**Kick-off: small lidar rover for floor-level surveys**

Our survey crews map stock rooms, plant rooms and the space under furniture. They need a small wheeled rover that carries a lidar and a pair of cameras, drives in by itself, and comes back with a map and pictures. We build our own field equipment and will make 8 a year.

What it must do:

- Fit within 250 mm long, 250 mm wide and 175 mm high, and weigh no more than 1.6 kg with its battery.
- Turn round on the spot in a passage 300 mm wide.
- Hold 0.3 m/s on level floor to the end of a charge, climb a 1:12 ramp and cross 10 mm sills.
- Stop within 100 mm from full speed, also down that ramp, with every wheel on the floor.
- Scan all round 10 times a second, with nothing of its own in the way.
- Take paired pictures, with the lenses at least 70 mm apart, that show a wall 1 m ahead from the floor to 0.9 m up.
- Carry another 0.3 kg of electronics.
- Run for 1 hour at an average of 11 W.

Conditions and interfaces:

- Dry, indoor floors. It rides loose in a van, so allow for 5 g bumps.
- The crews' chargers take 11.1 V lithium packs with an XT60 plug and a four-pole XH balance plug. The pack must come out without tools.
- One switch must cut all power.
- Crews find faults on site, so wiring and plugs must be visible with everything closed.

We have a general small-series workshop with turning, milling, welding, sheet metalwork, plastics fabrication and several kinds of printing. Outside suppliers cover castings, mouldings, gears, springs, coatings, circuit boards and catalogue parts.

---

The 300 mm passage and the stop on the ramp shape this machine more than its weight does. I take 1.45 kg for the rover and 0.3 kg for the payload, so 17 N on the floor, and 86 N in a 5 g bump.

**Turning in 300 mm**

A steered car is out. With 91 mm between axles and 35 degrees of lock, the rear axle's middle runs on a radius of 91/tan 35° = 130 mm. With wheels out to 110 mm, the passage has to be over 500 mm wide. Four driven wheels could spin on the spot, but their tyres slide sideways in every turn, which spoils the wheel counts that the map relies on. I choose two driven wheels on one axle and a swivel castor.

The wheels are 65 x 26 mm model car wheels on a track of 194 mm, so 220 mm over the tyres. The base plate reaches 119 mm behind the axle and is 198 mm wide. With square corners it would sweep a circle of 310 mm. Corners of 50 mm radius bring that to 269 mm.

The castor could go in front, where it would also prop the rover when it brakes. But then a 32 mm wheel would meet each sill first, at a contact angle of 68 degrees on a 10 mm step, against 46 degrees for the large wheels. I put it at the rear and pay for that with ballast.

**Stopping without tipping**

From 0.46 m/s on a fresh pack, a stop at 1.5 m/s² takes 0.46²/(2 x 1.5) = 0.07 m. The castor stays down only if the centre of mass is far enough behind the axle. I estimate it 19 mm behind and 69 mm above the floor. On the level the limit is 9.81 x 19/69 = 2.7 m/s², and down the 1:12 ramp about 1.9 m/s².

That position depends on the block between base and castor. The bought castor is 44 mm high and the base's underside is at 56 mm, so there are 12 mm to fill anyway. A steel block of 40 x 50 x 12 mm weighs 186 g. In aluminium it would weigh 64 g, and the limit on the ramp would fall to about 0.9 m/s², less than the 1.1 m/s² that a 100 mm stop needs. The controller ramps the speed at 1.5 m/s² at most.

**Drives**

The sill sets the torque. The driven wheels carry about 14 N together. Lifting them over a 10 mm edge takes 14 x 0.0325 x sin 46° = 0.33 N m, or 0.16 N m each. The ramp, with rolling drag, needs about 0.04 N m each. A 12 V gearmotor rated at 0.39 N m and 130 rpm covers both. At its 0.78 N m peak the last mesh carries 0.78/0.00455 = 171 N on a face 4 mm wide. At module 0.35 and a form factor of 0.2 that is 610 MPa in the tooth root, so I specify hardened steel gears. Hall sensors give 48 x 45.7 = 2,190 counts a wheel turn.

Each gearmotor hangs on an angle of 2 mm steel, laser-cut and bent once. A 5 g bump puts 35 N on a wheel, 24 mm outside the gearbox face. On the row of motor holes, where 17.7 mm of width is left, that gives 840/11.8 = 71 MPa, which DC01 bears, as it yields at 140 MPa or more. Clinch nuts in the top leg let me tighten the screws from above. A brass hub, turned from 12 mm hexagon bar, joins the 4 mm D-shaft to the wheel's hexagon socket.

**Seeing over itself, and seeing through it**

On the base, the lidar would look into the cameras and boards. I lift it on a hood 53 mm high, which puts the scan plane 143 mm above the floor. The camera stack ends at about 125 mm and the window's lower edge is at 137 mm.

A flat top on four posts would carry the lidar too. Bent into an inverted U, the sheet also has sides that keep the battery leads off the tyres. The load goes down four 50 mm posts, and tabs locate the sides in the base.

Base, hood and camera carrier are clear acrylic, so the crews can look through them. Polycarbonate is tougher but chars under the laser. At eight a year, laser cutting needs no tooling, and annealing takes out the stress of cutting and bending. Acrylic dislikes point loads: each M3 screw pulls 500 N, so it gets a captive 9 mm washer, which leaves 9 MPa, and the posts on acrylic are 8 mm hexagons. Threadlocker would craze the sheet, so none is used there. In a 5 g bump the castor bends the 4 mm base by 16.5 N x 92 mm. Between the wheel notches that makes about 4 MPa. Each wheel bends it across by 35 N x 46 mm, or 24 MPa if only a bracket's width carries it. Acrylic breaks at about 70 MPa.

The lenses are 78 mm apart. A 2.8 mm lens on a sensor 2.9 mm high sees 27 degrees up and down. Looking level, it would see only 0.62 m up a wall 1 m ahead. Tilted up 15 degrees it sees 1.0 m up, and still the floor. Two printed nylon brackets hold that angle. They carry the acrylic carrier, and on it computer and camera board sit one behind the other on four long screws.

**Power, leads and the way out for the pack**

The 5 V loads draw 1.42 A, or 7.1 W, and about 7.9 W from the pack at 90 percent efficiency. That leaves 3 W for driving. A pack of 11.1 V and 1.5 Ah holds 16.7 Wh. With 80 percent of it used, 11 W lasts 1.2 hours. A 10 A fuse sits right behind the XT60 plug, and a 5 A fuse and the main switch follow. Every kind of lead has its own plug series or number of poles.

The pack stands on edge inside the right side of the hood, above the bracket screws. Foam pads 3 mm high clear the 2.45 mm screw heads by 0.55 mm, and a PET guard lies between screws and soft cells. I still have to choose a foam firm enough to keep that gap under the tight strap. To take the pack out, one unplugs it, opens the strap, lifts the pack 6 mm over the guard's rear lip and draws it out to the rear. The motor leads come up behind the wheels, where the notches are longer, and arch over that path.

**Assembly and service**

Drives, castor block and castor go under the base first. Posts, switch and power board follow, then controller, motor board and MEMS board as a stack. Next come pads, guard, the finished camera front and the wheels. The lidar is screwed to the hood from below before the hood goes on. Later, four screws and the lidar's plug free both together. The pack goes in last.

**Check against the brief**

- Size: met, 223 x 220 x 154 mm within 250 x 250 x 175 mm.
- Mass: not shown yet. The specification says 1.45 kg, and the limit is 1.6 kg. My tally of the pieces is about 1.44 kg with the steel block, and the cables, the components on the boards and the additions named below, which I still have to add up, come on top. The first one gets weighed.
- Turning: met, 269 mm in a passage of 300 mm.
- Speed: to be tested. It is 0.44 m/s at 12 V, and in proportion 0.33 m/s at 9 V. If the load takes more than the 0.03 m/s to spare, the gearbox needs a lower ratio.
- Ramp: met on torque, 0.04 of the rated 0.39 N m.
- Sill: to be tested. The torque is there and the brackets clear the floor by 16.5 mm, but from standstill the tread has to grip the edge with a friction of tan 46° = 1.04, and pulling the castor up after it takes 3.3 N x tan 68° = 8 N. Rubber may not give that much, and then the rover needs softer tyres or larger wheels.
- Stop: met by calculation at about 70 mm of the 100 mm allowed, to be tested on the ramp.
- Scan: met, 10 turns a second with a clear view, 12 mm above the camera stack.
- Pictures: met, 78 mm apart and 1.0 m up, against 70 mm and 0.9 m.
- Payload: met for weight, with 0.3 kg on the left of the base. Loose, it would be thrown about with 15 N in a 5 g bump, so the base has two slots there for a second strap, opposite the pack's. That strap comes in the box, with foam pads 3 mm high that clear the bracket screws.
- Running time and power: 1.2 hours at 11 W by calculation, to be tested.
- 5 g bumps: base and motor brackets pass by calculation for bumps from below that all wheels share. All 86 N on one wheel would put 86 x 24/11.8 = 175 MPa in its bracket, and from the side, at the tyre's foot, 86 x 32.5/11.8 = 237 MPa. DC01 may yield at both, so the brackets must become 3 mm thick, which leaves 105 MPa at the motor holes and about 132 MPa at the first row of clinch nuts. The base must be worked out for one wheel too. Bumps from the side, the gearmotors' bushes, the lidar and the camera front are to be tested.
- Pack, plugs, switch and visibility: met. The pack comes out by hand and has the chargers' two plugs, every rail starts behind the switch, and wiring and plugs show through the clear sheets.

Some weak spots stay open. The braking limit lives in software, and a jammed wheel can still tip the rover onto its front edge, so it needs a skid there that clears the sills. The lenses are the foremost point, with no bumper. One must be added in the 27 mm of length that are left. The drives and the castor are not sealed and need dust covers.

There is no brake, so a rover switched off on a ramp can roll and trip someone. Each rover therefore comes with a rubber wedge 220 mm long, which the crews lay against both driven wheels, on the downhill side, before they switch off. Against one wheel only, the rover would swing round it. The wedge must be tried on the ramp.

It doesn't help when the power goes by itself on a ramp, and slowing the rover then is a need I have missed. Before release the motor board must get a relay that slows both motors through resistors, though resistors cannot hold the rover still. I still have to work out resistors that brake gently enough to keep the castor down, and a supply for the relay's coil that the turning motors cannot keep alive through their bridges. Then it must be tried on the ramp. The model below does not have the relay, the skid, the bumper, the dust covers, the wedge, or the payload's strap and pads, and its brackets are still 2 mm thick.

design.py (build123d, millimetres) builds the pieces and their assembly, and ends with product, the parts list, where each made piece names the folder of its shop programs. Its other words: bodies: what moves as one, the first standing still; joins: how the copies of a body hold; joints: a tree, each at 0 in the pose drawn; couples: gears, screws, belts and cables; rolls: how it runs on the floor; cables: drawn only; order: each copy with the way it comes from, and how far; show: about six seconds of the product at work; along: threaded on before the wire is fixed; yearly: how many are made in a year; spec: the ratings, loads, sizes and flows of such a product; drives: what moves each axis; tools: tool points with their payload. Part 1 of 3:

FILE: design.py
"""Small two-wheeled rover with a spinning lidar and two cameras. x is forward, y to its left, z up."""
from math import asin, atan, cos, degrees, hypot, pi, radians, sin, sqrt, tan

from build123d import *


UP = (Align.CENTER, Align.CENTER, Align.MIN)
DOWN = (Align.CENTER, Align.CENTER, Align.MAX)
SIDES = {"right": -1, "left": 1}


def grid(x, y, dx, dy):
    """The four corners of a dx by dy rectangle about (x, y)."""
    return [(x + i * dx / 2, y + j * dy / 2) for i in (-1, 1) for j in (-1, 1)]


# Fasteners
M3, M3_CLEAR, M3_CORE, M3_PITCH = 3, 3.4, 2.5, 0.5
M4, M4_CLEAR, M4_CORE, M4_PITCH = 4, 4.5, 3.3, 0.7
WASHER_D, WASHER_T, WHEEL_WASHER_T, NUT_H = 9, 0.8, 0.8, 2.4  # ISO 7093 large washers on all acrylic
CLINCH_HOLE, INSERT_D, INSERT_L = 4.2, 4, 4

# Wheels
WHEEL_D, WHEEL_W, TRACK = 65, 26, 194
AXLE_X, AXLE_Z = 3, WHEEL_D / 2
TREAD_PITCHES, TREAD_DEPTH, TREAD_GROOVE, TREAD_SLANT = 36, 1.2, 1.3, 40
RIM_LIP_D, RIM_SEAT_D, RIM_BORE, RIM_W, RIM_LIP_T = 53, 50, 47, 25, 1.5
SPOKE_PAIRS, SPOKE_W, SPOKE_SPREAD, SPOKE_PHASE = 5, 2.2, 13, 20
RIM_BOSS_D, RIM_BOSS_TOP, RIM_WEB, RIM_RECESS_D = 18, 5, 3, 10
RIM_SOCKET_AF, RIM_SOCKET_DEPTH = 12.3, 6  # takes the 12 mm wheel hexagon of model cars
TYRE_CROWN, TYRE_BEAD = 2.5, 2.5

# Base plate
DECK_L, DECK_W, DECK_T, DECK_R = 200, 198, 4, 50
DECK_X, DECK_Z = -16, 60
DECK_UNDER = DECK_Z - DECK_T
NOTCH_L, NOTCH_Y, NOTCH_FLARE = 102, 79, 9

# Main switch: a miniature toggle with an M6 x 0.75 bush, measured from the top of its body
SWITCH_AT, SWITCH_HOLE, SWITCH_BODY, SWITCH_LUGS, SWITCH_LUG_L = (-80, 66), 6.4, (13, 8, 10), 4.7, 4
BUSH_D, BUSH_PITCH, BUSH_L, BUSH_BORE, BUSH_WASHER_T = 6, 0.75, 8.8, 4, 1.6
LEVER_D, LEVER_L, LEVER_PIVOT = 2.4, 14, 5
LEVER_THROW = degrees(atan(BUSH_BORE / 2 / (BUSH_L - LEVER_PIVOT)) - asin(LEVER_D / 2 / hypot(BUSH_BORE / 2, BUSH_L - LEVER_PIVOT)))

# Hood and posts
HOOD_X, HOOD_L, HOOD_W, HOOD_H, HOOD_T, HOOD_R = -2, 80, 156, 53, 3, 3
HOOD_TOP = DECK_Z + HOOD_H
TAB_L, TAB_PLAY = 24, 0.6
POST_AF, SPACER_AF, POST_CHAMFER = 8, 5.5, 0.4  # the wide posts stand on acrylic, the narrow spacers between boards
DECK_POST_L, BOARD_POST_L, POST_THREAD = HOOD_H - HOOD_T, 12, 10
DECK_POSTS = grid(HOOD_X, 0, 60, 80)
SPACER_L = 11  # the stack height of 2.54 mm headers

# Gearmotors, measured along the shaft from the gearbox face
MOTOR_FACE_Y = 73
GEARBOX_D, GEARBOX_L, GEARBOX_FRONT, GEARBOX_BACK = 25, 21, 4, 2
MOTOR_BOSS_D, MOTOR_BOSS_H, MOTOR_HOLES = 7, 2.5, 17
SHAFT_D, SHAFT_L, SHAFT_FLAT, SHAFT_PLAY = 4, 12.5, 0.5, 0.03  # 4 mm D-shaft
CAN_D, CAN_L, CAN_WALL, ROTOR_SHAFT_D = 24.4, 31, 0.8, 2
MOTOR_END = -GEARBOX_L - CAN_L
GEAR_MODULE, PINION_TEETH, GEAR_TEETH, GEAR_PIN_D = 0.35, 10, 26, 1.5
PINION_R, GEAR_R = GEAR_MODULE * PINION_TEETH / 2, GEAR_MODULE * GEAR_TEETH / 2
STAGE_RATIO, STAGE_STEP, FIRST_STAGE, GEAR_PLAY = GEAR_TEETH / PINION_TEETH, 3, -18, 0.03
GEAR_PINS = [((PINION_R + GEAR_R) * cos(radians(a)), (PINION_R + GEAR_R) * sin(radians(a)), FIRST_STAGE + k * STAGE_STEP) for k, a in enumerate((30, 90, 150))]
PINION_FACES = (2.2, 2.2, 4)  # the last mesh carries the wheel's torque and is the widest
ENCODER_COUNTS = 48
HALL_APART = 13 * 360 / ENCODER_COUNTS  # an odd number of counts apart, the two channels are in quadrature
LEAD_TIE_Y = 42  # where the leads are tied to the can
WHEEL_RPM, WHEEL_TORQUE, WHEEL_PEAK = 130, 0.39, 0.78

# Motor brackets and hubs, in the gearmotor's frame
BRACKET_T, BRACKET_R, BRACKET_W, BRACKET_REACH, BRACKET_BORE = 2, 2, 32, 28, 7.5
BRACKET_TOP = DECK_UNDER - AXLE_Z
BRACKET_BOLTS = grid(0, 16, 20, 12)  # along the robot, and inward from the gearbox face
HUB_START, HUB_L, HUB_D, HUB_AF, HUB_HEX_L, HUB_CHAMFER = 5, 18, 11, 12, 8, 0.5
HUB_BORE_L, HUB_SET_AT = 9, 4
HUB_END = MOTOR_FACE_Y + HUB_START + HUB_L - TRACK / 2  # from the wheel's middle plane

# Castor, under the rear. Its steel block sets the deck level and brings the centre of mass 19 behind the axle
BLOCK_L, BLOCK_W, BLOCK_T, BLOCK_MOUTH = 40, 50, 12, 3.4
CASTOR_X, CASTOR_TRAIL, CASTOR_D, CASTOR_W = -88, 11, 32, 13
CASTOR_TOP, CASTOR_T, CASTOR_PLATE, CASTOR_HOLES = DECK_UNDER - BLOCK_T, 1.5, (38, 32), (30, 24)
CASTOR_PIN_D, CASTOR_AXLE_D, CASTOR_RACE_R, CASTOR_BALL, CASTOR_CROWN = 6, 4, 9, 3, -4.5
CASTOR_BOLTS = grid(CASTOR_X, 0, *CASTOR_HOLES)

# Lidar
LIDAR_D, LIDAR_H, LIDAR_FOOT_D, LIDAR_TOP_D, LIDAR_SEAM, LIDAR_GAP, LIDAR_WALL = 75.7, 40.8, 73, 71, 18.5, 0.6, 1.5
LIDAR_BAND, LIDAR_EDGE_R = 22, 4.5
WINDOW_W, WINDOW_H, WINDOW_Z, WINDOW_R, WINDOW_ANGLE = 51, 12, 30, 32.5, 2
LIDAR_HOLES, LIDAR_THREAD = grid(0, 0, 40, 40), 6
LIDAR_BEARING, LIDAR_BEARING_Z = (17, 26, 5), 12  # 6803
LIDAR_BOARD_Z, LIDAR_BOARD_T, PLATTER_Z, PLATTER_T = 7.5, 1, 19.1, 1.5
LASER_X, RECEIVER_X, LIDAR_HZ = -13, 12, 10
OPTICS_Y = 2  # the optics lie across the axis, where they balance the head

# Battery and its plug
BATTERY_X, BATTERY_Y, BATTERY_L, BATTERY_W, BATTERY_H, BATTERY_CAP = -44, -59, 70, 22, 32, 23
PAD_T, PAD_L, PADS_X = 3, 8, (-36, 22)
GUARD_T, GUARD_R, GUARD_PLAY, GUARD_LIPS = 1, 1.5, 0.5, (5, 12)  # heights of the rear and the front lip
PACK_LIFT, PACK_DRAW = 6, 90  # the pack is lifted over the rear lip and drawn out under the hood's rear edge
STRAP_X, STRAP_W, STRAP_T, STRAP_SLOT = -24, 10, 1, (12, 3)
XT60_AT, XT60_ANGLE, XT60_W, XT60_H, XT60_SOCKET_L, XT60_PLUG_L = (-95, -75), -35, 15.6, 8.2, 14, 7  # XT60
TIE_X, TIE_W, TIE_T, TIE_HOLE = -4, 2.5, 1, 3.4
FUSE_AT, FUSE_ANGLE, FUSE_D, FUSE_L = (-106, -51), 70, 5.5, 12
BALANCE_AT, BALANCE_ANGLE = (-80, -92.5), 95

# Plug series JST PH, XH and VH, and the 3.81 mm pluggable terminal MC: pitch, length beyond the outer poles, width and height of the socket, height mated
SERIES = {"PH": (2, 3.9, 4.5, 6, 8), "XH": (2.5, 4.9, 5.75, 7, 9.8), "VH": (3.96, 5.84, 9.7, 9.7, 16.5), "MC": (3.81, 5.2, 7.25, 9.2, 18)}
SHROUD_WALL, SHROUD_FLOOR, TERMINAL_H, TERMINAL_PINS = 0.8, 2, 11, 1.2
VH_PIN_HOLE, VH_PEG_HOLE, VH_PEG = 1.7, 1.45, (-1.5, 3.4)  # JST VH: the peg, measured from pin 1, keys the socket to its board
# Each kind of lead has its own series or number of poles, and the pack's balance plug (XH, four poles) fits no socket
KINDS = {"Two pole": ("XH", 2), "Three pole": ("PH", 3), "Four pole": ("PH", 4), "Five pole": ("PH", 5), "Two pole power": ("VH", 2), "Three pole power": ("VH", 3), "Four pole power": ("VH", 4),
         "Two pole terminal": ("MC", 2), "Three pole terminal": ("MC", 3)}

# Boards: size, centre, hole pattern; sockets as kind, x, y, angle
PCB_T, PCB_R, PCB_HOLE, HEADER_PITCH = 1.6, 2, 3.2, 2.54
CONTROLLER, CONTROLLER_X, CONTROLLER_HOLES = (70, 90), -80, (60, 80)
CONTROLLER_Z = DECK_Z + BOARD_POST_L
CONTROLLER_SOCKETS = {"lidar": ("Five pole", -16, -40, 0), "right encoder": ("Four pole", 0.5, -40, 0), "link": ("Three pole", 16, -40, 0), "left encoder": ("Four pole", 0.5, 40, 0), "supply": ("Two pole", 16, 40, 0)}
DRIVER, DRIVER_SHIFT, DRIVER_HOLES = (54, 68), 8, (46, 48)
DRIVER_X, DRIVER_Z = CONTROLLER_X + DRIVER_SHIFT, CONTROLLER_Z + PCB_T + SPACER_L
DRIVER_SOCKETS = {name: (kind, 7, y, 90) for name, kind, y in (("right motor", "Two pole terminal", -12.5), ("bridges", "Three pole terminal", 0), ("left motor", "Two pole terminal", 12.5))}
STACK_POLES, STACK_ROWS, STACK_SOCKET_H = 10, [(-5, -30), (-13, 30)], 8.5
MEMS, MEMS_SHIFT, MEMS_SOCKET_H, MEMS_GAP = (22, 26), -16, 3.5, 5
# The MEMS board stands on a short ground row and a long signal row: plugged in turned round, it misses the supply pole
GROUND_ROW, SIGNAL_ROW = MEMS_ROWS = (-10.16, 10.16)
GROUND_POLES, SIGNAL_POLES = MEMS_POLES = (4, 6)
PIN_D, SOCKET_GRIP, SLEEVE_D, SLEEVE_GRIP = 0.8, 0.02, 1.4, 0.003  # pins, and the turned contacts of the low sockets
MEMS_X, MEMS_Z = DRIVER_X + MEMS_SHIFT, DRIVER_Z + PCB_T + MEMS_GAP
POWER, POWER_HOLES = (56, 56), (46, 46)
POWER_SOCKETS = {"pack": ("Two pole power", -9, -21, 0), "rail": ("Four pole power", -21, 0, 270), "switch": ("Three pole power", -9, 21, 0), "logic": ("Two pole", 8, 22, 0), "computer": ("Two pole", 22, 10, 90)}
CONTROLLER_POSTS, DRIVER_POSTS, POWER_POSTS = grid(CONTROLLER_X, 0, *CONTROLLER_HOLES), grid(DRIVER_X, 0, *DRIVER_HOLES), grid(HOOD_X, 0, *POWER_HOLES)

# Camera stack: x across the robot, y up the boards, z forward from the camera board's face
CAMERA_TILT, CAMERA_AT = 15, (77, 0, 97.5)
CAMERA = Plane(CAMERA_AT, x_dir=(0, 1, 0), z_dir=(cos(radians(CAMERA_TILT)), 0, sin(radians(CAMERA_TILT))))
CAMERA_BOARD, CAMERA_HOLES = (106, 54), grid(0, 0, 84, 46)
LENSES = [(-39, 0), (39, 0)]
LENS_THREAD, LENS_PITCH, LENS_L, LENS_HEAD_D, LENS_BODY_D, LENS_START = 12, 0.5, 29, 17.5, 13.5, 5  # M12 x 0.5 board lens
HOLDER_BASE, HOLDER_BASE_H, HOLDER_D, HOLDER_H, HOLDER_HOLES, RING_D, RING_H = 19, 5, 14, 10, 22, 14.5, 3
SENSOR_W, SENSOR_H = 11.43, 2.2  # CLCC-48
FRONT_GAP, REAR_GAP = 6, WASHER_T + NUT_H
COMPUTER, COMPUTER_FACE = (92, 60), -PCB_T - FRONT_GAP
COMPUTER_BACK = COMPUTER_FACE - PCB_T
MEZZANINE_POLES, MEZZANINE_PITCH, MEZZANINE_Y = 20, 1.27, -19
# The computer's own sockets: serial header on its back, and USB-C ports in its side edges as side and height, the first for its supply
LINK_AT, PORTS = (-12, 18), [(1, -9), (1, 9), (-1, 0)]
PORT, PORT_BORE, PORT_TONGUE, PORT_L, PORT_PROUD = (8.9, 3.2), (8.34, 2.56), (6.7, 0.7), 7.3, 1  # USB-C
FEED_SHELL, FEED_GRIP, FEED_IN, FEED_L = (8.25, 2.4), (12, 6.5), 6.2, 13
CARRIER_W, CARRIER_TOP, CARRIER_BOTTOM, CARRIER_T = 94, 30, -31, 3
CARRIER_FACE = COMPUTER_BACK - REAR_GAP
CARRIER_BACK = CARRIER_FACE - CARRIER_T
CARRIER_WINDOW, CARRIER_WINDOW_Y = (46, 18), 15
GUSSET_Y, GUSSET_W, GUSSET_HEEL, GUSSET_TOE, GUSSET_FOOT, GUSSET_T, GUSSET_TOP, GUSSET_KNEE = 32, 10, 35, 84, 4, 8, 18, -12
GUSSET_BLOCK, GUSSET_PLAY = 6, 0.5
GUSSET_FEET, CARRIER_SCREWS, INSERT_HOLE_L = (47, 65), (12, -21), 6


# ---------------------------------------------------------------- frame

def deck_bolts():
    """Where the motor brackets are bolted through the base."""
    return [(AXLE_X + x, s * (MOTOR_FACE_Y - inward)) for s in SIDES.values() for x, inward in BRACKET_BOLTS]


def gusset_feet():
    return [(x, s * GUSSET_Y) for s in SIDES.values() for x in GUSSET_FEET]


def make_base_plate():
    with BuildPart() as plate:
        with BuildSketch():
            with Locations((DECK_X, 0)):
                RectangleRounded(DECK_L, DECK_W, DECK_R)
            with BuildSketch(mode=Mode.PRIVATE) as notch:
                inner, outer, edge = NOTCH_L / 2, NOTCH_L / 2 + NOTCH_FLARE, DECK_W / 2
                Polygon((DECK_X - inner, NOTCH_Y), (DECK_X + inner, NOTCH_Y), (DECK_X + outer, edge), (DECK_X - outer, edge), align=None)
                fillet(notch.vertices().group_by(Axis.Y)[0], 3)
                with Locations((HOOD_X, HOOD_W / 2 - HOOD_T - TAB_PLAY / 2)):
                    Rectangle(TAB_L + TAB_PLAY, 2 * HOOD_T, align=(Align.CENTER, Align.MIN))
            add([notch.sketch, notch.sketch.mirror(Plane.XZ)], mode=Mode.SUBTRACT)
        extrude(amount=DECK_T)
        fillet([e for e in plate.edges().filter_by(Axis.Z) if abs(e.center().Y) > NOTCH_Y + 10], 3)
        with BuildSketch():
            with Locations(*DECK_POSTS, *CASTOR_BOLTS, *CONTROLLER_POSTS, *POWER_POSTS, *deck_bolts(), *gusset_feet()):
                Circle(M3_CLEAR / 2)
            with Locations(*[(STRAP_X, y + s * (BATTERY_W + STRAP_T) / 2) for y in (BATTERY_Y, -BATTERY_Y) for s in (-1, 1)]):  # the pack's strap, and the payload's on the left
                RectangleRounded(*STRAP_SLOT, 1)
            with Locations(Location(XT60_AT, XT60_ANGLE)):  # a hole and a seat in the edge for the plug's tie
                with Locations((TIE_X, (XT60_W + TIE_T) / 2)):
                    Circle(TIE_HOLE / 2)
                with Locations((TIE_X, -(XT60_W + TIE_T) / 2 - TIE_HOLE)):
                    SlotCenterToCenter(2 * TIE_HOLE, TIE_HOLE, rotation=90)
            with Locations(Location(FUSE_AT, FUSE_ANGLE)):
                with GridLocations(0, FUSE_D + TIE_T, 1, 2):
                    Circle(TIE_HOLE / 2)
            with Locations(SWITCH_AT):
                Circle(SWITCH_HOLE / 2)
        extrude(amount=DECK_T, mode=Mode.SUBTRACT)
    return plate.part


def hood_holes():
    return [(x - HOOD_X, y) for x, y in DECK_POSTS] + LIDAR_HOLES


def make_hood():
    """A clear sheet bent into an inverted U; z = 0 where it stands on the base."""
    with BuildPart() as hood:
        with BuildSketch(Plane.YZ) as section:
            Rectangle(HOOD_W, HOOD_H, align=(Align.CENTER, Align.MIN))
            fillet(section.vertices().group_by(Axis.Y)[-1], HOOD_R + HOOD_T)
            with Locations((0, -HOOD_T)):
                RectangleRounded(HOOD_W - 2 * HOOD_T, HOOD_H, HOOD_R, align=(Align.CENTER, Align.MIN), mode=Mode.SUBTRACT)
        extrude(amount=HOOD_L / 2, both=True)
        with GridLocations(0, HOOD_W - HOOD_T, 1, 2):
            Box(TAB_L, HOOD_T, DECK_T, align=DOWN)
        with Locations(*[(x, y, HOOD_H) for x, y in hood_holes()]):
            Hole(M3_CLEAR / 2, HOOD_T)
    return hood.part


def hexagon_bar(af, length, chamfer_by):
    """Hexagon bar with its corners turned off at both ends."""
    corner = af / sqrt(3)
    with BuildPart() as bar:
        with BuildSketch():
            RegularPolygon(af / 2, 6, major_radius=False)
        extrude(amount=length)
        with BuildSketch(Plane.XZ):
            inner, outer, rise = corner - chamfer_by, corner + chamfer_by, 2 * chamfer_by
            Polygon((0, 0), (inner, 0), (outer, rise), (outer, length - rise), (inner, length), (0, length), align=None)
        revolve(axis=Axis.Z, mode=Mode.INTERSECT)
    return bar.part


def make_deck_post():
    with BuildPart() as post:
        add(hexagon_bar(POST_AF, DECK_POST_L, POST_CHAMFER))
        for end in (Plane.XY, Plane((0, 0, DECK_POST_L), z_dir=(0, 0, -1))):
            with Locations(end.location):
                Cylinder(M3 / 2, POST_THREAD, align=UP, mode=Mode.SUBTRACT)
    return post.part


def make_standoff(af, length):
    """Hexagon, tapped M3 right through."""
    with BuildPart() as post:
        add(hexagon_bar(af, length, POST_CHAMFER))
        Hole(M3 / 2)
    return post.part


# ---------------------------------------------------------------- drives

def make_motor_bracket():
    """In the gearmotor's frame: z along the shaft, y up."""
    with BuildPart() as bracket:
        with BuildSketch(Plane.YZ) as section:
            low, top = -BRACKET_W / 2, BRACKET_TOP
            Polygon((low, 0), (top - BRACKET_T, 0), (top - BRACKET_T, -BRACKET_REACH), (top, -BRACKET_REACH), (top, BRACKET_T), (low, BRACKET_T), align=None)
            fillet(section.vertices().sort_by_distance((top, BRACKET_T, 0))[0], BRACKET_R + BRACKET_T)
            fillet(section.vertices().sort_by_distance((top - BRACKET_T, 0, 0))[0], BRACKET_R)
        extrude(amount=BRACKET_W / 2, both=True)
        with BuildSketch():
            Rectangle(BRACKET_W, BRACKET_W / 2, align=(Align.CENTER, Align.MAX))
            Circle(BRACKET_W / 2, mode=Mode.SUBTRACT)
            Circle(BRACKET_BORE / 2)
            with GridLocations(MOTOR_HOLES, 0, 2, 1):
                Circle(M3_CLEAR / 2)
        extrude(amount=BRACKET_T, mode=Mode.SUBTRACT)
        fillet(bracket.edges().filter_by(Axis.Y).group_by(Axis.Z)[0], BRACKET_R)
        with BuildSketch(Plane.XZ.offset(-BRACKET_TOP)):
            with Locations(*[(x, -inward) for x, inward in BRACKET_BOLTS]):
                Circle(CLINCH_HOLE / 2)
        extrude(amount=BRACKET_T, mode=Mode.SUBTRACT)
    return bracket.part


def make_hub():
    """Reamed for the 4 mm D-shaft at z = 0, tapped M4 in the 12 mm wheel hexagon."""
    with BuildPart() as hub:
        Cylinder(HUB_D / 2, HUB_L - HUB_HEX_L, align=UP)
        chamfer(hub.edges().sort_by(Axis.Z)[0], HUB_CHAMFER)
        with Locations((0, 0, HUB_L - HUB_HEX_L)):
            add(hexagon_bar(HUB_AF, HUB_HEX_L, 2 * HUB_CHAMFER))
        Hole(SHAFT_D / 2)
        chamfer(hub.edges().filter_by(GeomType.CIRCLE).group_by(Axis.Z)[0].sort_by(SortBy.RADIUS)[0], 0.3)
        with BuildSketch(Plane.XZ):
            with Locations((0, HUB_SET_AT)):
                Circle(M3 / 2)
        extrude(amount=HUB_D, mode=Mode.SUBTRACT)
    return hub.part


def make_rim():
    """z = 0 is the wheel's middle plane, +z the outside."""
    bore, seat, lip, half = RIM_BORE / 2, RIM_SEAT_D / 2, RIM_LIP_D / 2, RIM_W / 2
    boss, mouth = RIM_BOSS_D / 2, HUB_END - RIM_SOCKET_DEPTH
    with BuildPart() as spokes:
        with BuildSketch(Plane.XZ):
            with BuildLine():
                Polyline((seat, half - 1), (seat, half - 6), (boss - 3, HUB_END), (boss - 3, RIM_BOSS_TOP))
                ThreePointArc((boss - 3, RIM_BOSS_TOP), (boss + 6, half - 3), (seat, half - 1))
            make_face()
        revolve(axis=Axis.Z)
        with BuildSketch(Plane.XY.offset(-half)):
            with PolarLocations(0, SPOKE_PAIRS, SPOKE_PHASE):
                for way in (-1, 1):
                    root, tip = Vector(boss - 4, way * SPOKE_W * 0.55), Vector(seat, 0).rotate(Axis.Z, way * SPOKE_SPREAD)
                    side = Vector(0, SPOKE_W / 2)
                    Polygon(root - side, tip - side, tip + side, root + side, align=None)
        extrude(amount=RIM_W, mode=Mode.INTERSECT)
    with BuildPart() as rim:
        with BuildSketch(Plane.XZ):
            flank = half - RIM_LIP_T
            Polygon((bore, -half + 1), (bore + 1, -half), (lip, -half), (lip, -flank), (seat, -flank), (seat, flank), (lip, flank), (lip, half), (bore + 1, half), (bore, half - 1), align=None)
            Polygon((0, mouth), (boss, mouth), (boss, HUB_END + 1), (boss - 2, RIM_BOSS_TOP), (0, RIM_BOSS_TOP), align=None)
        revolve(axis=Axis.Z)
        add(spokes.part)
        with Locations((0, 0, HUB_END + RIM_WEB)):
            Cylinder(RIM_RECESS_D / 2, half, align=UP, mode=Mode.SUBTRACT)
        Hole(M4_CLEAR / 2)
        with BuildSketch(Plane.XY.offset(mouth)):
            RegularPolygon(RIM_SOCKET_AF / 2, 6, major_radius=False)
        extrude(amount=RIM_SOCKET_DEPTH, mode=Mode.SUBTRACT)
        chamfer(rim.faces().filter_by(Plane.XY).sort_by_distance((boss - 1, 0, mouth))[0].inner_wires()[0].edges(), 0.5)
    return rim.part


def tyre_body(less=0):
    """The hollow tyre; with less, only the carcass under its tread."""
    crown, seat, lip, half, flank = WHEEL_D / 2, RIM_SEAT_D / 2, RIM_LIP_D / 2, WHEEL_W / 2, RIM_W / 2 - RIM_LIP_T
    with BuildPart() as body:
        with BuildSketch(Plane.XZ) as section:
            outside = [(seat, flank), (lip + 0.1, flank), (lip + 0.1, half - 0.5), (lip + 1, half), (crown - less, half)]
            Polygon(*outside, *[(r, -z) for r, z in reversed(outside)], align=None)
            fillet(section.vertices().group_by(Axis.X)[-1], 3.5)
            with Locations((seat, 0)):
                Rectangle(2 * (crown - TYRE_CROWN - seat), 2 * (flank - TYRE_BEAD), mode=Mode.SUBTRACT)
        revolve(axis=Axis.Z)
    return body.part


def make_tyre():
    """A carcass with two rows of shoulder blocks and four rows of slanted blocks between them."""
    length = pi * WHEEL_D / TREAD_PITCHES - TREAD_GROOVE
    row = (WHEEL_W - 10) / 4
    lean = (row - TREAD_GROOVE) * tan(radians(TREAD_SLANT)) / 2
    with BuildPart() as blocks:
        with BuildSketch(Plane.YZ.offset(WHEEL_D / 2 - 4.5)):
            for n in range(4):
                way, low, high = (1, -1)[n % 2], (n - 2) * row + TREAD_GROOVE / 2, (n - 1) * row - TREAD_GROOVE / 2
                middle = way * lean
                Polygon((middle - length / 2 - way * lean, low), (middle + length / 2 - way * lean, low), (middle + length / 2 + way * lean, high), (middle - length / 2 + way * lean, high), align=None)
            with Locations((0, 2 * row + 3), (0, -2 * row - 3)):
                Rectangle(length - 0.4, 6 - TREAD_GROOVE)
        extrude(amount=5, dir=(1, 0, 0))
        add(tyre_body(), mode=Mode.INTERSECT)
        add(tyre_body(TREAD_DEPTH + 0.3), mode=Mode.SUBTRACT)
    with BuildPart() as tyre:
        add(tyre_body(TREAD_DEPTH))
        with PolarLocations(0, TREAD_PITCHES):
            add(blocks.part)
    return tyre.part


def ring(bore, outside, start, end):
    """A plain ring about z, from start to end."""
    with BuildPart() as part:
        with BuildSketch(Plane.XY.offset(start)):
            Circle(outside / 2)
            Circle(bore / 2, mode=Mode.SUBTRACT)
        extrude(amount=end - start)
    return part.part


def make_tyre_insert():
    half = RIM_W / 2 - RIM_LIP_T - TYRE_BEAD
    return ring(RIM_SEAT_D, WHEEL_D - 2 * TYRE_CROWN, -half, half)


def make_gearbox_case():
    """Two plates, two posts, three gear pins and the sleeve"""
    room = GEARBOX_L - GEARBOX_FRONT - GEARBOX_BACK
    with BuildPart() as case:
        Cylinder(GEARBOX_D / 2, GEARBOX_L, align=DOWN)
        Cylinder(MOTOR_BOSS_D / 2, MOTOR_BOSS_H, align=UP)
        with Locations((0, 0, -GEARBOX_FRONT)):
            Cylinder(GEARBOX_D / 2 - 0.6, room, align=DOWN, mode=Mode.SUBTRACT)
            with PolarLocations(9.3, 2, 235, 140):
                Cylinder(1.8, room, align=DOWN)
            with Locations(*[(x, y) for x, y, _ in GEAR_PINS]):
                Cylinder(GEAR_PIN_D / 2, room, align=DOWN)
        for (x, y, z), face in zip(GEAR_PINS, PINION_FACES):
            with Locations((x, y, z - 0.1)):
                Cylinder(1.2, z + GEARBOX_L - 1, align=DOWN)
            with Locations((x, y, z + STAGE_STEP + face + 0.1)):
                Cylinder(1.2, -z - STAGE_STEP - face - 0.8, align=UP)
        Hole(SHAFT_D / 2)
        with GridLocations(MOTOR_HOLES, 0, 2, 1):
            Hole(M3 / 2, GEARBOX_FRONT)
    return case.part


def make_compound_gear(face):  # wheel and pinion at their pitch circles
    with BuildPart() as gear:
        Cylinder(GEAR_R - GEAR_PLAY, 2, align=UP)
        Cylinder(PINION_R - GEAR_PLAY, STAGE_STEP + face, align=UP)
        Hole(GEAR_PIN_D / 2 + GEAR_PLAY)
    return gear.part


def make_output_shaft():
    start = FIRST_STAGE + 3 * STAGE_STEP
    with BuildPart() as shaft:
        with Locations((0, 0, start)):
            Cylinder((SHAFT_D - SHAFT_PLAY) / 2, SHAFT_L - start, align=UP)
            chamfer(shaft.edges().sort_by(Axis.Z)[-1], 0.3)
            Cylinder(GEAR_R - GEAR_PLAY, PINION_FACES[-1], align=UP)
            Cylinder(3, -start - GEARBOX_FRONT - 0.1, align=UP)
        with Locations((0, 0, MOTOR_BOSS_H + 0.1)):
            Cylinder(2.8, 0.6, align=UP)
        with Locations((0, SHAFT_FLAT - SHAFT_D / 2, MOTOR_BOSS_H + 1.5)):
            Box(SHAFT_D, SHAFT_D, SHAFT_L, align=(Align.CENTER, Align.MAX, Align.MIN), mode=Mode.SUBTRACT)
    return shaft.part


def make_motor_can():
    """Drawn can and end cap, with a bush at the gearbox end"""
    with BuildPart() as can:
        with Locations((0, 0, MOTOR_END)):
            Cylinder(CAN_D / 2, CAN_L, align=UP)
        fillet(can.edges().sort_by(Axis.Z)[-1], CAN_WALL)
        with Locations((0, 0, MOTOR_END + 2)):
            Cylinder(CAN_D / 2 - CAN_WALL, CAN_L - 3, align=UP, mode=Mode.SUBTRACT)
            with GridLocations(CAN_D / 2 + 2, 0, 2, 1):
                Box(CAN_D / 2 - 3.1, 2, 3.5, align=UP)  # brushes
        with Locations((0, 0, -GEARBOX_L)):
            Cylinder(3, 3, align=DOWN)
        Hole(ROTOR_SHAFT_D / 2 + GEAR_PLAY)
    return can.part


def make_motor_magnet():
    with BuildPart() as magnet:
        with BuildSketch(Plane.XZ):
            with Locations((CAN_D / 2 - CAN_WALL, MOTOR_END + 9)):
                Rectangle(3, 17, align=(Align.MAX, Align.MIN))
        revolve(axis=Axis.Z, revolution_arc=130)
    return magnet.part


def make_motor_rotor():
    """Pinion, three-slot armature, commutator and the encoder's magnet disc"""
    with BuildPart() as rotor:
        with BuildSketch(Plane.XY.offset(MOTOR_END + 9)):
            Circle(8)
            with PolarLocations(7.5, 3):
                Rectangle(6, 1.6, mode=Mode.SUBTRACT)
        extrude(amount=17)
        for d, start, end in [(ROTOR_SHAFT_D, MOTOR_END - 8, FIRST_STAGE), (2 * (PINION_R - GEAR_PLAY), FIRST_STAGE - 1, FIRST_STAGE + 2), (12, MOTOR_END + 6.5, MOTOR_END + 27.9), (5, MOTOR_END + 2.1, MOTOR_END + 7), (14, MOTOR_END - 7, MOTOR_END - 4)]:
            with Locations((0, 0, start)):
                Cylinder(d / 2, end - start, align=UP)
    return rotor.part


def make_encoder_board():
    """Two Hall sensors and the six-pole lead outlet"""
    with BuildPart() as board:
        add(ring(5, CAN_D - 0.4, MOTOR_END - PCB_T, MOTOR_END))
        with Locations((0, 0, MOTOR_END - PCB_T)):
            with PolarLocations(8.8, 2, 90 - HALL_APART / 2, 2 * HALL_APART):
                Box(1.6, 4, 5, align=DOWN)
            with Locations((0, -9.8)):
                Box(13, 4, 5, align=DOWN)
    return board.part


# ---------------------------------------------------------------- castor: z = 0 is the top of its plate

def make_castor_block():
    """Flat bar, tapped through for the screws of the base above and of the castor below"""
    with BuildPart() as block:
        Box(BLOCK_L, BLOCK_W, BLOCK_T, align=UP)
        with GridLocations(*CASTOR_HOLES, 2, 2):
            Hole(M3 / 2)
        chamfer(block.edges().filter_by(GeomType.CIRCLE), (BLOCK_MOUTH - M3) / 2)
    return block.part


def make_castor_plate():
    with BuildPart() as plate:
        with BuildSketch():
            RectangleRounded(*CASTOR_PLATE, 3)
            with GridLocations(*CASTOR_HOLES, 2, 2):
                Circle(M3_CLEAR / 2, mode=Mode.SUBTRACT)
        extrude(amount=-CASTOR_T)
        Cylinder(CASTOR_PIN_D / 2, CASTOR_T - CASTOR_CROWN + 0.1, align=DOWN)
        with Locations((0, 0, CASTOR_CROWN - CASTOR_T - 0.1)):
            Cylinder(CASTOR_PIN_D, 1.5, align=DOWN)
    return plate.part


def make_castor_balls():
    with BuildPart() as race:
        middle = CASTOR_CROWN + CASTOR_BALL / 2
        add(ring(2 * CASTOR_RACE_R - 4, 2 * CASTOR_RACE_R + 4, middle - 0.3, middle + 0.3))
        with Locations((0, 0, middle)):
            with PolarLocations(CASTOR_RACE_R, 12):
                Sphere(CASTOR_BALL / 2 - 0.02)
    return race.part


def make_castor_fork():
    axle = (-CASTOR_TRAIL, CASTOR_D / 2 - CASTOR_TOP)
    inside = CASTOR_W / 2 + 0.2
    with BuildPart() as fork:
        with BuildSketch(Plane.XZ) as cheek:
            Polygon((-10, CASTOR_CROWN), (axle[0] - 5, axle[1]), (axle[0] + 5, axle[1] - 1), (10, CASTOR_CROWN - 5), (10, CASTOR_CROWN), align=None)
            with Locations(axle):
                Circle(5.2)
        extrude(amount=inside + CASTOR_T, both=True)
        with Locations((0, 0, CASTOR_CROWN - CASTOR_T)):
            Box(2 * CASTOR_D, 2 * inside, CASTOR_TOP, align=DOWN, mode=Mode.SUBTRACT)
        add(ring(CASTOR_PIN_D, 26, CASTOR_CROWN - CASTOR_T, CASTOR_CROWN))
        add(ring(23, 26, CASTOR_CROWN, CASTOR_CROWN + 2))
        Cylinder(CASTOR_PIN_D / 2 + 0.05, 10, align=DOWN, mode=Mode.SUBTRACT)
        with Locations(Location((axle[0], 0, axle[1]), (90, 0, 0))):
            Cylinder(CASTOR_AXLE_D / 2, 2 * (inside + CASTOR_T))
            with Locations((0, 0, inside + CASTOR_T + 0.5), (0, 0, -inside - CASTOR_T - 0.5)):
                Cylinder(3.2, 1)
    return fork.part


def make_castor_wheel():
    with BuildPart() as wheel:
        Cylinder(CASTOR_D / 2, CASTOR_W)
        fillet(wheel.edges().filter_by(GeomType.CIRCLE), 3)
        for way in (-1, 1):
            add(ring(9, CASTOR_D - 8, *sorted((way * 2, way * CASTOR_W))), mode=Mode.SUBTRACT)
        Hole(CASTOR_AXLE_D / 2 + 0.05)
    return wheel.part


# ---------------------------------------------------------------- lidar: z = 0 is its underside, the window looks along -y

def make_lidar_base():
    foot, top, spindle = LIDAR_FOOT_D / 2, LIDAR_D / 2, LIDAR_BEARING[0] / 2
    with BuildPart() as base:
        with BuildSketch(Plane.XZ) as section:
            shoulder = LIDAR_BEARING_Z + LIDAR_BEARING[2]
            Polygon((3, 0), (foot, 0), (top - 0.3, LIDAR_SEAM - 1), (top - 0.9, LIDAR_SEAM), (top - 0.3 - LIDAR_WALL, LIDAR_SEAM), (foot - LIDAR_WALL, 2), (spindle + 1, 2),
                    (spindle + 1, LIDAR_BEARING_Z), (spindle, LIDAR_BEARING_Z), (spindle, shoulder), (spindle + 1, shoulder), (spindle + 1, shoulder + 1), (3, shoulder + 1), align=None)
            fillet(section.vertices().sort_by_distance((foot, 0, 0))[0], 1)
        revolve(axis=Axis.Z)
        with Locations(*LIDAR_HOLES):
            Cylinder(3.5, LIDAR_BOARD_Z, align=UP)
            Cylinder(M3 / 2, LIDAR_THREAD, align=UP, mode=Mode.SUBTRACT)
        with Locations(Location((1 - foot, 0, 4.5), (0, -90, 0))):
            Cylinder(3, 6, align=UP)  # cable outlet
    return base.part


def make_lidar_base_board():
    """Motor driver, power oscillator and the light gate of the angle index"""
    with BuildPart() as board:
        top = LIDAR_BOARD_Z + LIDAR_BOARD_T
        add(ring(LIDAR_BEARING[0] + 3, LIDAR_FOOT_D - 3, LIDAR_BOARD_Z, top))
        with Locations((0, 0, LIDAR_BOARD_Z)):
            with PolarLocations(22, 4):
                Box(7, 7, 1.2, align=DOWN)
        with Locations((33.3, 0, top)):
            Box(3, 4, 2, align=UP)
    return board.part


def make_lidar_stator():
    with BuildPart() as stator:
        with BuildSketch(Plane.XY.offset(LIDAR_BOARD_Z + LIDAR_BOARD_T)):
            Circle(23)
            with PolarLocations(25, 18):
                Rectangle(5, 5.5)
            with PolarLocations(28, 18):
                Rectangle(1.2, 8)
            Circle(21, mode=Mode.SUBTRACT)
        extrude(amount=5)
    return stator.part


def make_lidar_coil():
    return ring(31, 40, 0, 2)


def make_lidar_magnet():
    return ring(58.8, 62.5, 9.5, 14)


def make_lidar_inner_ring():
    return ring(LIDAR_BEARING[0], 19.9, LIDAR_BEARING_Z, LIDAR_BEARING_Z + LIDAR_BEARING[2])


def make_lidar_outer_ring():
    return ring(20, LIDAR_BEARING[1], LIDAR_BEARING_Z, LIDAR_BEARING_Z + LIDAR_BEARING[2])


def make_lidar_rotor():
    """Platter with bearing seat, coil seat, magnet skirt and toothed index ring"""
    seat, top, edge = LIDAR_BEARING[1] / 2, PLATTER_Z + PLATTER_T, LIDAR_D / 2 - LIDAR_WALL
    with BuildPart() as rotor:
        with BuildSketch(Plane.XZ):
            shoulder = LIDAR_BEARING_Z + LIDAR_BEARING[2]
            Polygon((3, PLATTER_Z), (seat - 1.5, PLATTER_Z), (seat - 1.5, shoulder), (seat, shoulder), (seat, 11.2), (15.5, 11.2), (15.5, 13.2), (20, 13.2), (20, PLATTER_Z), (29.4, PLATTER_Z), (29.4, 14),
                    (32.7, 14), (32.7, 11), (33.9, 11), (33.9, PLATTER_Z), (edge, PLATTER_Z), (edge, top), (3, top), align=None)
        revolve(axis=Axis.Z)
        with Locations((0, 0, 11)):
            with PolarLocations(33.3, 15):
                Box(2, 7, 2.5, align=UP, mode=Mode.SUBTRACT)
    return rotor.part


def make_lidar_head_board():
    """Rectifier, signal processor and infrared data link"""
    with BuildPart() as board:
        with BuildSketch(Plane.XY.offset(PLATTER_Z + PLATTER_T)):
            Circle(LIDAR_TOP_D / 2 - 3)
        extrude(amount=LIDAR_BOARD_T)
        with Locations((-14, 16, PLATTER_Z + PLATTER_T + LIDAR_BOARD_T), (10, 20, PLATTER_Z + PLATTER_T + LIDAR_BOARD_T)):
            Box(9, 9, 1.4, align=UP)
    return board.part


def make_lidar_optics():
    """The block that holds laser and receiving lens"""
    floor = PLATTER_Z + PLATTER_T + LIDAR_BOARD_T
    with BuildPart() as block:
        with Locations((0, OPTICS_Y, floor)):
            Box(42, 16, WINDOW_Z + 6.5 - floor, align=UP)
            Box(10, 16, 12, align=UP, mode=Mode.SUBTRACT)
        with BuildSketch(Plane.XZ):
            for x, d in ((LASER_X, 6), (RECEIVER_X, 10)):
                with Locations((x, WINDOW_Z)):
                    Circle(d / 2)
        extrude(amount=30, both=True, mode=Mode.SUBTRACT)
    return block.part


def barrel(d, length):
    with BuildPart() as part:
        Cylinder(d / 2, length, align=UP)
        chamfer(part.edges().sort_by(Axis.Z)[-1], 0.5)
        with Locations((0, 0, length)):
            Hole(d / 2 - 1, 1)
    return part.part


def make_lidar_laser():
    return barrel(6, 17)


def make_lidar_lens():
    return barrel(10, 12)


def make_lidar_sensor():  # line sensor on its upright board
    with BuildPart() as board:
        with Locations((RECEIVER_X, OPTICS_Y + 8, WINDOW_Z)):
            Box(18, LIDAR_BOARD_T, 13, align=(Align.CENTER, Align.MIN, Align.CENTER))
            Box(8, 1, 3, align=(Align.CENTER, Align.MAX, Align.CENTER))
    return board.part


def head_body(wall=0):
    """The lidar head as a solid, or with wall the room inside it."""
    skirt, start = LIDAR_D / 2 - wall, LIDAR_SEAM + LIDAR_GAP
    with BuildPart() as body:
        with BuildSketch(Plane.XZ) as section:
            corner = (LIDAR_TOP_D / 2 - wall, LIDAR_H - wall - 0.6)
            with BuildLine():
                Polyline((0, LIDAR_H - wall), (0, start), (skirt, start), (skirt, LIDAR_BAND), (skirt - 0.5, LIDAR_BAND + 0.4), corner)
                TangentArc((0, LIDAR_H - wall), corner, tangent=(1, 0))
            make_face()
            fillet(section.vertices().sort_by_distance((*corner, 0))[0], LIDAR_EDGE_R - wall)
        revolve(axis=Axis.Z)
    return body.part


def window_prism():
    with BuildPart() as prism:
        with BuildSketch(Plane.XZ):
            with Locations((0, WINDOW_Z)):
                SlotOverall(WINDOW_W, WINDOW_H)
        extrude(amount=LIDAR_D)
    return prism.part


def make_lidar_cover():
    with BuildPart() as cover:
        add(head_body())
        add(head_body(LIDAR_WALL), mode=Mode.SUBTRACT)
        add(window_prism(), mode=Mode.SUBTRACT)
    return cover.part


def make_lidar_bezel():
    """The rim of the window, which slopes in to the pane."""
    with BuildPart() as bezel:
        add(head_body())
        add(window_prism(), mode=Mode.INTERSECT)
        Cylinder(WINDOW_R, LIDAR_H, align=UP, mode=Mode.SUBTRACT)
        for depth, less in ((18, (3, 3)), (LIDAR_D / 2, (0, 3))):
            with BuildSketch(Plane.XZ.offset(depth)):
                with Locations((0, WINDOW_Z + 0.3)):
                    SlotOverall(WINDOW_W - less[0], WINDOW_H - less[1])
        loft(mode=Mode.SUBTRACT)
    return bezel.part


def make_lidar_pane():
    with BuildPart() as pane:
        add(ring(2 * WINDOW_R - 2, 2 * WINDOW_R, 0, LIDAR_H))
        add(window_prism(), mode=Mode.INTERSECT)
    return pane.part


# ---------------------------------------------------------------- battery and plugs

def make_battery():
    """Three pouch cells in their wrap; x = 0 at the rear end."""
    with BuildPart() as cells:
        Box(BATTERY_L - BATTERY_CAP, BATTERY_W, BATTERY_H, align=(Align.MIN, Align.CENTER, Align.MIN))
        fillet(cells.edges().filter_by(Axis.X) + cells.faces().sort_by(Axis.X)[0].edges(), 2)
        with Locations((BATTERY_L - BATTERY_CAP, 0, 0.8)):
            Box(BATTERY_CAP - 7, BATTERY_W - 1.6, BATTERY_H - 1.6, align=(Align.MIN, Align.CENTER, Align.MIN))
    return cells.part


def make_battery_cap():
    """The insulating cap over the cell tabs and the protection board."""
    with BuildPart() as cap:
        with Locations((BATTERY_L - BATTERY_CAP, 0, 0)):
            Box(BATTERY_CAP, BATTERY_W, BATTERY_H, align=(Align.MIN, Align.CENTER, Align.MIN))
            fillet(cap.edges().filter_by(Axis.X) + cap.faces().sort_by(Axis.X)[-1].edges(), 1.5)
        with Locations((BATTERY_L - BATTERY_CAP, 0, 0.8)):
            Box(BATTERY_CAP - 1, BATTERY_W - 1.6, BATTERY_H - 1.6, align=(Align.MIN, Align.CENTER, Align.MIN), mode=Mode.SUBTRACT)
    return cap.part


def make_battery_protection():
    with BuildPart() as board:
        with Locations((BATTERY_L - 7, 0, BATTERY_H / 2)):
            Box(PCB_T, BATTERY_W - 4, BATTERY_H - 4, align=(Align.MIN, Align.CENTER, Align.CENTER))
            with GridLocations(0, 12, 1, 2):
                Box(PCB_T + 1.6, 6, 5, align=(Align.MIN, Align.CENTER, Align.CENTER))
    return board.part


def make_battery_pad():
    """Foam that lifts the pack over the bracket screws"""
    with BuildPart() as pad:
        with BuildSketch():
            RectangleRounded(PAD_L, BATTERY_W, 2)
        extrude(amount=PAD_T)
    return pad.part


def make_battery_guard():
    """Lies on the pads, between the bracket screws and the soft cells; its ends are turned up as stops for the pack"""
    inside = BATTERY_L + 2 * (GUARD_PLAY + GUARD_R)
    with BuildPart() as guard:
        with BuildSketch(Plane.XZ) as section:
            (rear, front), half = GUARD_LIPS, inside / 2
            Polygon((-half - GUARD_T, 0), (half + GUARD_T, 0), (half + GUARD_T, front), (half, front), (half, GUARD_T), (-half, GUARD_T), (-half, rear), (-half - GUARD_T, rear), align=None)
            outer, inner = section.vertices().group_by(Axis.Y)[:2]
            fillet(outer, GUARD_R + GUARD_T)
            fillet(inner, GUARD_R)
        extrude(amount=BATTERY_W / 2, both=True)
    return guard.part


def band(width, thickness, across, below, above):
    """A closed band about x, round something that reaches from z = -below to z = above."""
    with BuildPart() as loop:
        with BuildSketch(Plane.YZ):
            with Locations((0, (above - below) / 2)):
                RectangleRounded(across + 2 * thickness, above + below + 2 * thickness, thickness)
                Rectangle(across, above + below, mode=Mode.SUBTRACT)
        extrude(amount=width / 2, both=True)
    return loop.part


def make_battery_strap():
    return band(STRAP_W, STRAP_T, BATTERY_W, DECK_T, PAD_T + GUARD_T + BATTERY_H)


def make_cable_tie(across, above):
    """Ties something of that width and height down to the base"""
    with BuildPart() as tie:
        add(band(TIE_W, TIE_T, across, DECK_T, above))
        with Locations((0, 0, -DECK_T)):
            Box(4.5, 4.5, 3.5, align=DOWN)
    return tie.part


def make_lead_fuse():
    """An axial fuse in the plus core, sleeved together with the minus core"""
    with BuildPart() as fuse:
        Cylinder(FUSE_D / 2, FUSE_L, rotation=(0, 90, 0))
        chamfer(fuse.edges().filter_by(GeomType.CIRCLE), 1)
    return fuse.part


def make_lead_tie():
    """Round the motor can and the three leads behind it"""
    with BuildPart() as tie:
        for more, mode in ((TIE_T, Mode.ADD), (0, Mode.SUBTRACT)):
            with BuildSketch(Plane.XZ):
                r = CAN_D / 2 + more
                Circle(r)
                Polygon((-r * 0.8, -r * 0.6), (-r * 0.8, r * 0.6), (-r - 2.2, 2.5), (-r - 2.2, -2.5), align=None)
            extrude(amount=TIE_W / 2, both=True, mode=mode)
        with Locations((0, 0, CAN_D / 2 + TIE_T / 2)):
            Box(4.5, 4.5, 3.5, align=UP)
    return tie.part


def xt60_key(less=0):
    """The keyed outline of an XT60, across x."""
    with BuildSketch(Plane.YZ) as key:
        with Locations((0, XT60_H / 2)):
            Rectangle(XT60_W - 2 * less, XT60_H - 2 * less)
        chamfer(key.vertices().group_by(Axis.X)[-1], 2.5 - less / 2)
    return key.sketch


def make_xt60_socket():
    """The harness half; its mouth is at x = 3."""
    with BuildPart() as socket:
        extrude(Pos(3, 0, 0) * xt60_key(), amount=XT60_SOCKET_L, dir=(-1, 0, 0))
        extrude(Pos(3, 0, 0) * xt60_key(0.9), amount=8, dir=(-1, 0, 0), mode=Mode.SUBTRACT)
    return socket.part


def make_xt60_plug():
    with BuildPart() as plug:
        extrude(Pos(3, 0, 0) * xt60_key(), amount=XT60_PLUG_L, dir=(1, 0, 0))
        extrude(Pos(3, 0, 0) * xt60_key(0.9), amount=7.5, dir=(-1, 0, 0))
        with Locations((3 + XT60_PLUG_L / 2, 0, XT60_H)):
            with GridLocations(1.8, 0, 3, 1):
                Box(0.8, 9, 1, mode=Mode.SUBTRACT)
    return plug.part


def make_switch():
    with BuildPart() as switch:
        Box(*SWITCH_BODY, align=DOWN)
        Cylinder(BUSH_D / 2, BUSH_L, align=UP)
        with Locations((0, 0, LEVER_PIVOT)):
            Sphere(BUSH_BORE / 2, mode=Mode.SUBTRACT)
            Cylinder(BUSH_BORE / 2, BUSH_L, align=UP, mode=Mode.SUBTRACT)
        with Locations((0, 0, -SWITCH_BODY[2])):
            with GridLocations(SWITCH_LUGS, 0, 2, 1):
                Box(0.8, 2, SWITCH_LUG_L, align=DOWN)
    return switch.part


def make_switch_lever():
    with BuildPart() as lever:
        Cylinder(LEVER_D / 2, LEVER_L, align=UP)
        fillet(lever.edges().sort_by(Axis.Z)[-1], 1)
        Sphere(BUSH_BORE / 2 - 0.03)
    return lever.part


def make_socket(series, poles, grip=0):
    """A shrouded header, open along +z, with two slots that key its plug."""
    pitch, ends, width, height, _ = SERIES[series]
    span = (poles - 1) * pitch
    with BuildPart() as socket:
        Box(span + ends, width, height, align=UP)
        with Locations((0, 0, SHROUD_FLOOR)):
            Box(span + ends - 2 * SHROUD_WALL, width - 2 * SHROUD_WALL - grip, height, align=UP, mode=Mode.SUBTRACT)
            with Locations(*[(s * span / 2, width / 2) for s in (-1, 1)]):
                Box(1.2, 2, height, align=UP, mode=Mode.SUBTRACT)
    return socket.part


def make_plug(series, poles):
    """As it sits in its socket. A crimp housing ends in a flange, a terminal plug in a body with a screw for each pole."""
    pitch, ends, width, height, mated = SERIES[series]
    span, inside = (poles - 1) * pitch, width - 2 * SHROUD_WALL
    with BuildPart() as plug:
        with Locations((0, 0, SHROUD_FLOOR)):
            Box(span + ends - 2 * SHROUD_WALL, inside, mated - SHROUD_FLOOR, align=UP)
            with Locations(*[(s * span / 2, inside / 2) for s in (-1, 1)]):
                Box(1, 1.4, mated - SHROUD_FLOOR, align=UP)
        if series == "MC":
            with Locations((0, -inside / 2, height)):
                Box(span + ends, TERMINAL_H - SHROUD_WALL, mated - height, align=(Align.CENTER, Align.MIN, Align.MIN))
            with BuildSketch(Plane.XZ.offset(width / 2 - TERMINAL_H)):
                with Locations((0, (height + mated) / 2)):
                    with GridLocations(pitch, 0, poles, 1):
                        Circle(1.4)
            extrude(amount=2, mode=Mode.SUBTRACT)
        else:
            with Locations((0, 0, mated)):
                Box(span + ends, inside, SHROUD_WALL, align=DOWN)
        with Locations((0, 0, mated)):
            with GridLocations(pitch, 0, poles, 1):
                Box(0.7 * pitch, inside / 2, 2, align=DOWN, mode=Mode.SUBTRACT)
    return plug.part


# ---------------------------------------------------------------- boards

def bare_board(size, holes, small_holes=()):
    with BuildPart() as board:
        with BuildSketch():
            RectangleRounded(*size, PCB_R)
            for spots, d in ((holes, PCB_HOLE), (small_holes, 2.2)):
                if spots:
                    with Locations(*spots):
                        Circle(d / 2, mode=Mode.SUBTRACT)
        extrude(amount=PCB_T)
    return board.part


def controller_holes():
    return grid(0, 0, *CONTROLLER_HOLES) + grid(DRIVER_SHIFT, 0, *DRIVER_HOLES)


def holder_holes():
    return [(x, y + s * HOLDER_HOLES / 2) for x, y in LENSES for s in (-1, 1)]


def make_controller_board():
    return bare_board(CONTROLLER, controller_holes())

def make_motor_board():
    return bare_board(DRIVER, grid(0, 0, *DRIVER_HOLES))


def make_mems_board():
    return bare_board(MEMS, [])


def make_power_board():
    with BuildPart() as board:
        add(bare_board(POWER, grid(0, 0, *POWER_HOLES)))
        for kind, x, y, angle in POWER_SOCKETS.values():
            series, poles = KINDS[kind]
            if series == "VH":
                with Locations(Location((x, y), angle)):
                    with GridLocations(SERIES["VH"][0], 0, poles, 1):
                        Hole(VH_PIN_HOLE / 2)
                    with Locations((VH_PEG[0] - (poles - 1) * SERIES["VH"][0] / 2, VH_PEG[1])):
                        Hole(VH_PEG_HOLE / 2)
    return board.part


def make_camera_board():
    return bare_board(CAMERA_BOARD, CAMERA_HOLES, holder_holes())


def make_socket_strip(poles, height, bore=PIN_D - SOCKET_GRIP, floor=0.5):
    """A row of 2.54 mm sockets along x."""
    with BuildPart() as strip:
        Box(poles * HEADER_PITCH, 2.5, height, align=UP)
        with Locations((0, 0, floor)):
            with GridLocations(HEADER_PITCH, 0, poles, 1):
                Cylinder(bore / 2, height, align=UP, mode=Mode.SUBTRACT)
    return strip.part


def make_pin_strip(poles, height, pin):
    """A row of 2.54 mm pins that hangs under a board."""
    with BuildPart() as strip:
        Box(poles * HEADER_PITCH, 2.5, height, align=DOWN)
        with GridLocations(HEADER_PITCH, 0, poles, 1):
            Cylinder(PIN_D / 2, height + pin, align=DOWN)
    return strip.part


# ---------------------------------------------------------------- camera stack

def on_camera(up, forward):
    """A place in the camera stack's middle plane, as (x, height over the base)."""
    p = CAMERA.from_local_coords((0, up, forward))
    return p.X, p.Z - DECK_Z


def make_camera_bracket():
    """A gusset whose toe reaches under the carrier; z = 0 on the base."""
    with BuildPart() as gusset:
        with BuildSketch(Plane.XZ) as side:
            seat = on_camera(CARRIER_BOTTOM - GUSSET_PLAY, CARRIER_BACK)
            knee = on_camera(GUSSET_KNEE, CARRIER_BACK - GUSSET_T)
            Polygon((GUSSET_HEEL, 0), (GUSSET_TOE, 0), (GUSSET_TOE, GUSSET_BLOCK), (GUSSET_TOE - GUSSET_BLOCK, GUSSET_BLOCK), (GUSSET_TOE - GUSSET_BLOCK, seat[1]), seat,
                    on_camera(GUSSET_TOP, CARRIER_BACK), on_camera(GUSSET_TOP, CARRIER_BACK - GUSSET_T), knee, (GUSSET_HEEL, GUSSET_FOOT), align=None)
            fillet(side.vertices().sort_by_distance((*knee, 0))[0], 6)
        extrude(amount=GUSSET_W / 2, both=True)
        mouths = [Plane((x, 0, 0), z_dir=(0, 0, -1)) for x in GUSSET_FEET]
        mouths += [Plane((x, 0, z), z_dir=CAMERA.z_dir) for x, z in (on_camera(up, CARRIER_BACK) for up in CARRIER_SCREWS)]
        with Locations(*[mouth.location for mouth in mouths]):
            Cylinder(INSERT_D / 2, INSERT_HOLE_L, align=DOWN, mode=Mode.SUBTRACT)
    return gusset.part


def carrier_screws():
    return [(s * GUSSET_Y, up) for s in SIDES.values() for up in CARRIER_SCREWS]


def make_camera_carrier():
    with BuildPart() as carrier:
        with BuildSketch():
            with Locations((0, (CARRIER_TOP + CARRIER_BOTTOM) / 2)):
                RectangleRounded(CARRIER_W, CARRIER_TOP - CARRIER_BOTTOM, 3)
            with Locations(*CAMERA_HOLES, *carrier_screws()):
                Circle(M3_CLEAR / 2, mode=Mode.SUBTRACT)
            with Locations((0, CARRIER_WINDOW_Y)):
                RectangleRounded(*CARRIER_WINDOW, 3, mode=Mode.SUBTRACT)
        extrude(amount=CARRIER_T)
    return carrier.part


def make_computer():
    return bare_board(COMPUTER, CAMERA_HOLES)


def make_computer_chips():
    with BuildPart() as chips:
        for at, size in [((0, 2), (18, 18, 1.8)), ((17, 2), (16, 10, 1.2)), ((-15, 2), (12, 13, 1)), ((0, MEZZANINE_Y), (MEZZANINE_POLES * MEZZANINE_PITCH + 1, 3.4, FRONT_GAP / 2)), ((0, -12), (5, 11, 1))]:
            with Locations(at):
                Box(*size, align=UP)
    return chips.part


def make_computer_radio():
    with BuildPart() as can:
        Box(12, 12, 2, align=UP)
        chamfer(can.edges().group_by(Axis.Z)[-1], 0.4)
    return can.part


def make_computer_port():
    """A USB-C socket about z; its mouth is at z = 0 and looks along +z"""
    with BuildPart() as port:
        with BuildSketch():
            SlotOverall(*PORT)
        extrude(amount=-PORT_L)
        with BuildSketch():
            SlotOverall(*PORT_BORE)
        extrude(amount=-FEED_IN, mode=Mode.SUBTRACT)
        with Locations((0, 0, -FEED_IN)):
            Box(*PORT_TONGUE, FEED_IN - 1.5, align=UP)
    return port.part


def make_feed_plug():
    """A USB-C plug as it sits in a port; its contacts grip the port's tongue"""
    with BuildPart() as plug:
        with BuildSketch(Plane.XY.offset(-FEED_IN)):
            SlotOverall(*FEED_SHELL)
        extrude(amount=FEED_IN + 0.5)
        with BuildSketch(Plane.XY.offset(FEED_L)):
            RectangleRounded(*FEED_GRIP, 2)
        extrude(amount=0.5 - FEED_L)
        chamfer(plug.edges().group_by(Axis.Z)[-1], 1)
        Box(*[side - SOCKET_GRIP for side in PORT_TONGUE], FEED_IN, align=DOWN, mode=Mode.SUBTRACT)
    return plug.part


def make_mezzanine_plug():
    with BuildPart() as plug:
        Box(MEZZANINE_POLES * MEZZANINE_PITCH + 1, 3.4, FRONT_GAP / 2, align=DOWN)
    return plug.part


def make_image_sensor():
    with BuildPart() as sensor:
        Box(SENSOR_W, SENSOR_W, SENSOR_H, align=UP)
        with Locations((0, 0, SENSOR_H)):
            Box(8, 8, 0.3, align=DOWN, mode=Mode.SUBTRACT)
    return sensor.part


def make_lens_holder():
    with BuildPart() as holder:
        with BuildSketch():
            RectangleRounded(HOLDER_BASE, HOLDER_BASE, 1.5)
            SlotCenterToCenter(HOLDER_HOLES, 5, rotation=90)
        extrude(amount=HOLDER_BASE_H)
        Cylinder(HOLDER_D / 2, HOLDER_H, align=UP)
        Box(HOLDER_BASE - 3, HOLDER_BASE - 3, HOLDER_BASE_H - 1.5, align=UP, mode=Mode.SUBTRACT)
        Hole(LENS_THREAD / 2)
        with GridLocations(0, HOLDER_HOLES, 1, 2):
            Hole(1)
    return holder.part


def make_lock_ring():
    with BuildPart() as lock:
        add(ring(LENS_THREAD, RING_D, 0, RING_H))
        with PolarLocations(RING_D / 2 + 0.15, 24):
            Cylinder(0.4, RING_H, align=UP, mode=Mode.SUBTRACT)
    return lock.part


def make_lens():
    thread, body, head, neck = LENS_THREAD / 2, LENS_BODY_D / 2, LENS_HEAD_D / 2, HOLDER_H + RING_H + 1
    with BuildPart() as lens:
        with BuildSketch(Plane.XZ):
            Polygon((0, LENS_START), (thread, LENS_START), (thread, neck), (body, neck), (body, LENS_L - 10), (head, LENS_L - 7.5), (head, LENS_L - 0.7), (head - 0.7, LENS_L), (head - 2, LENS_L), (head - 2.5, LENS_L - 2), (0, LENS_L - 2), align=None)
        revolve(axis=Axis.Z)
        with Locations((0, 0, LENS_L - 6.5)):
            with PolarLocations(head + 0.2, 30):
                Cylinder(0.45, 4, align=UP, mode=Mode.SUBTRACT)
    return lens.part
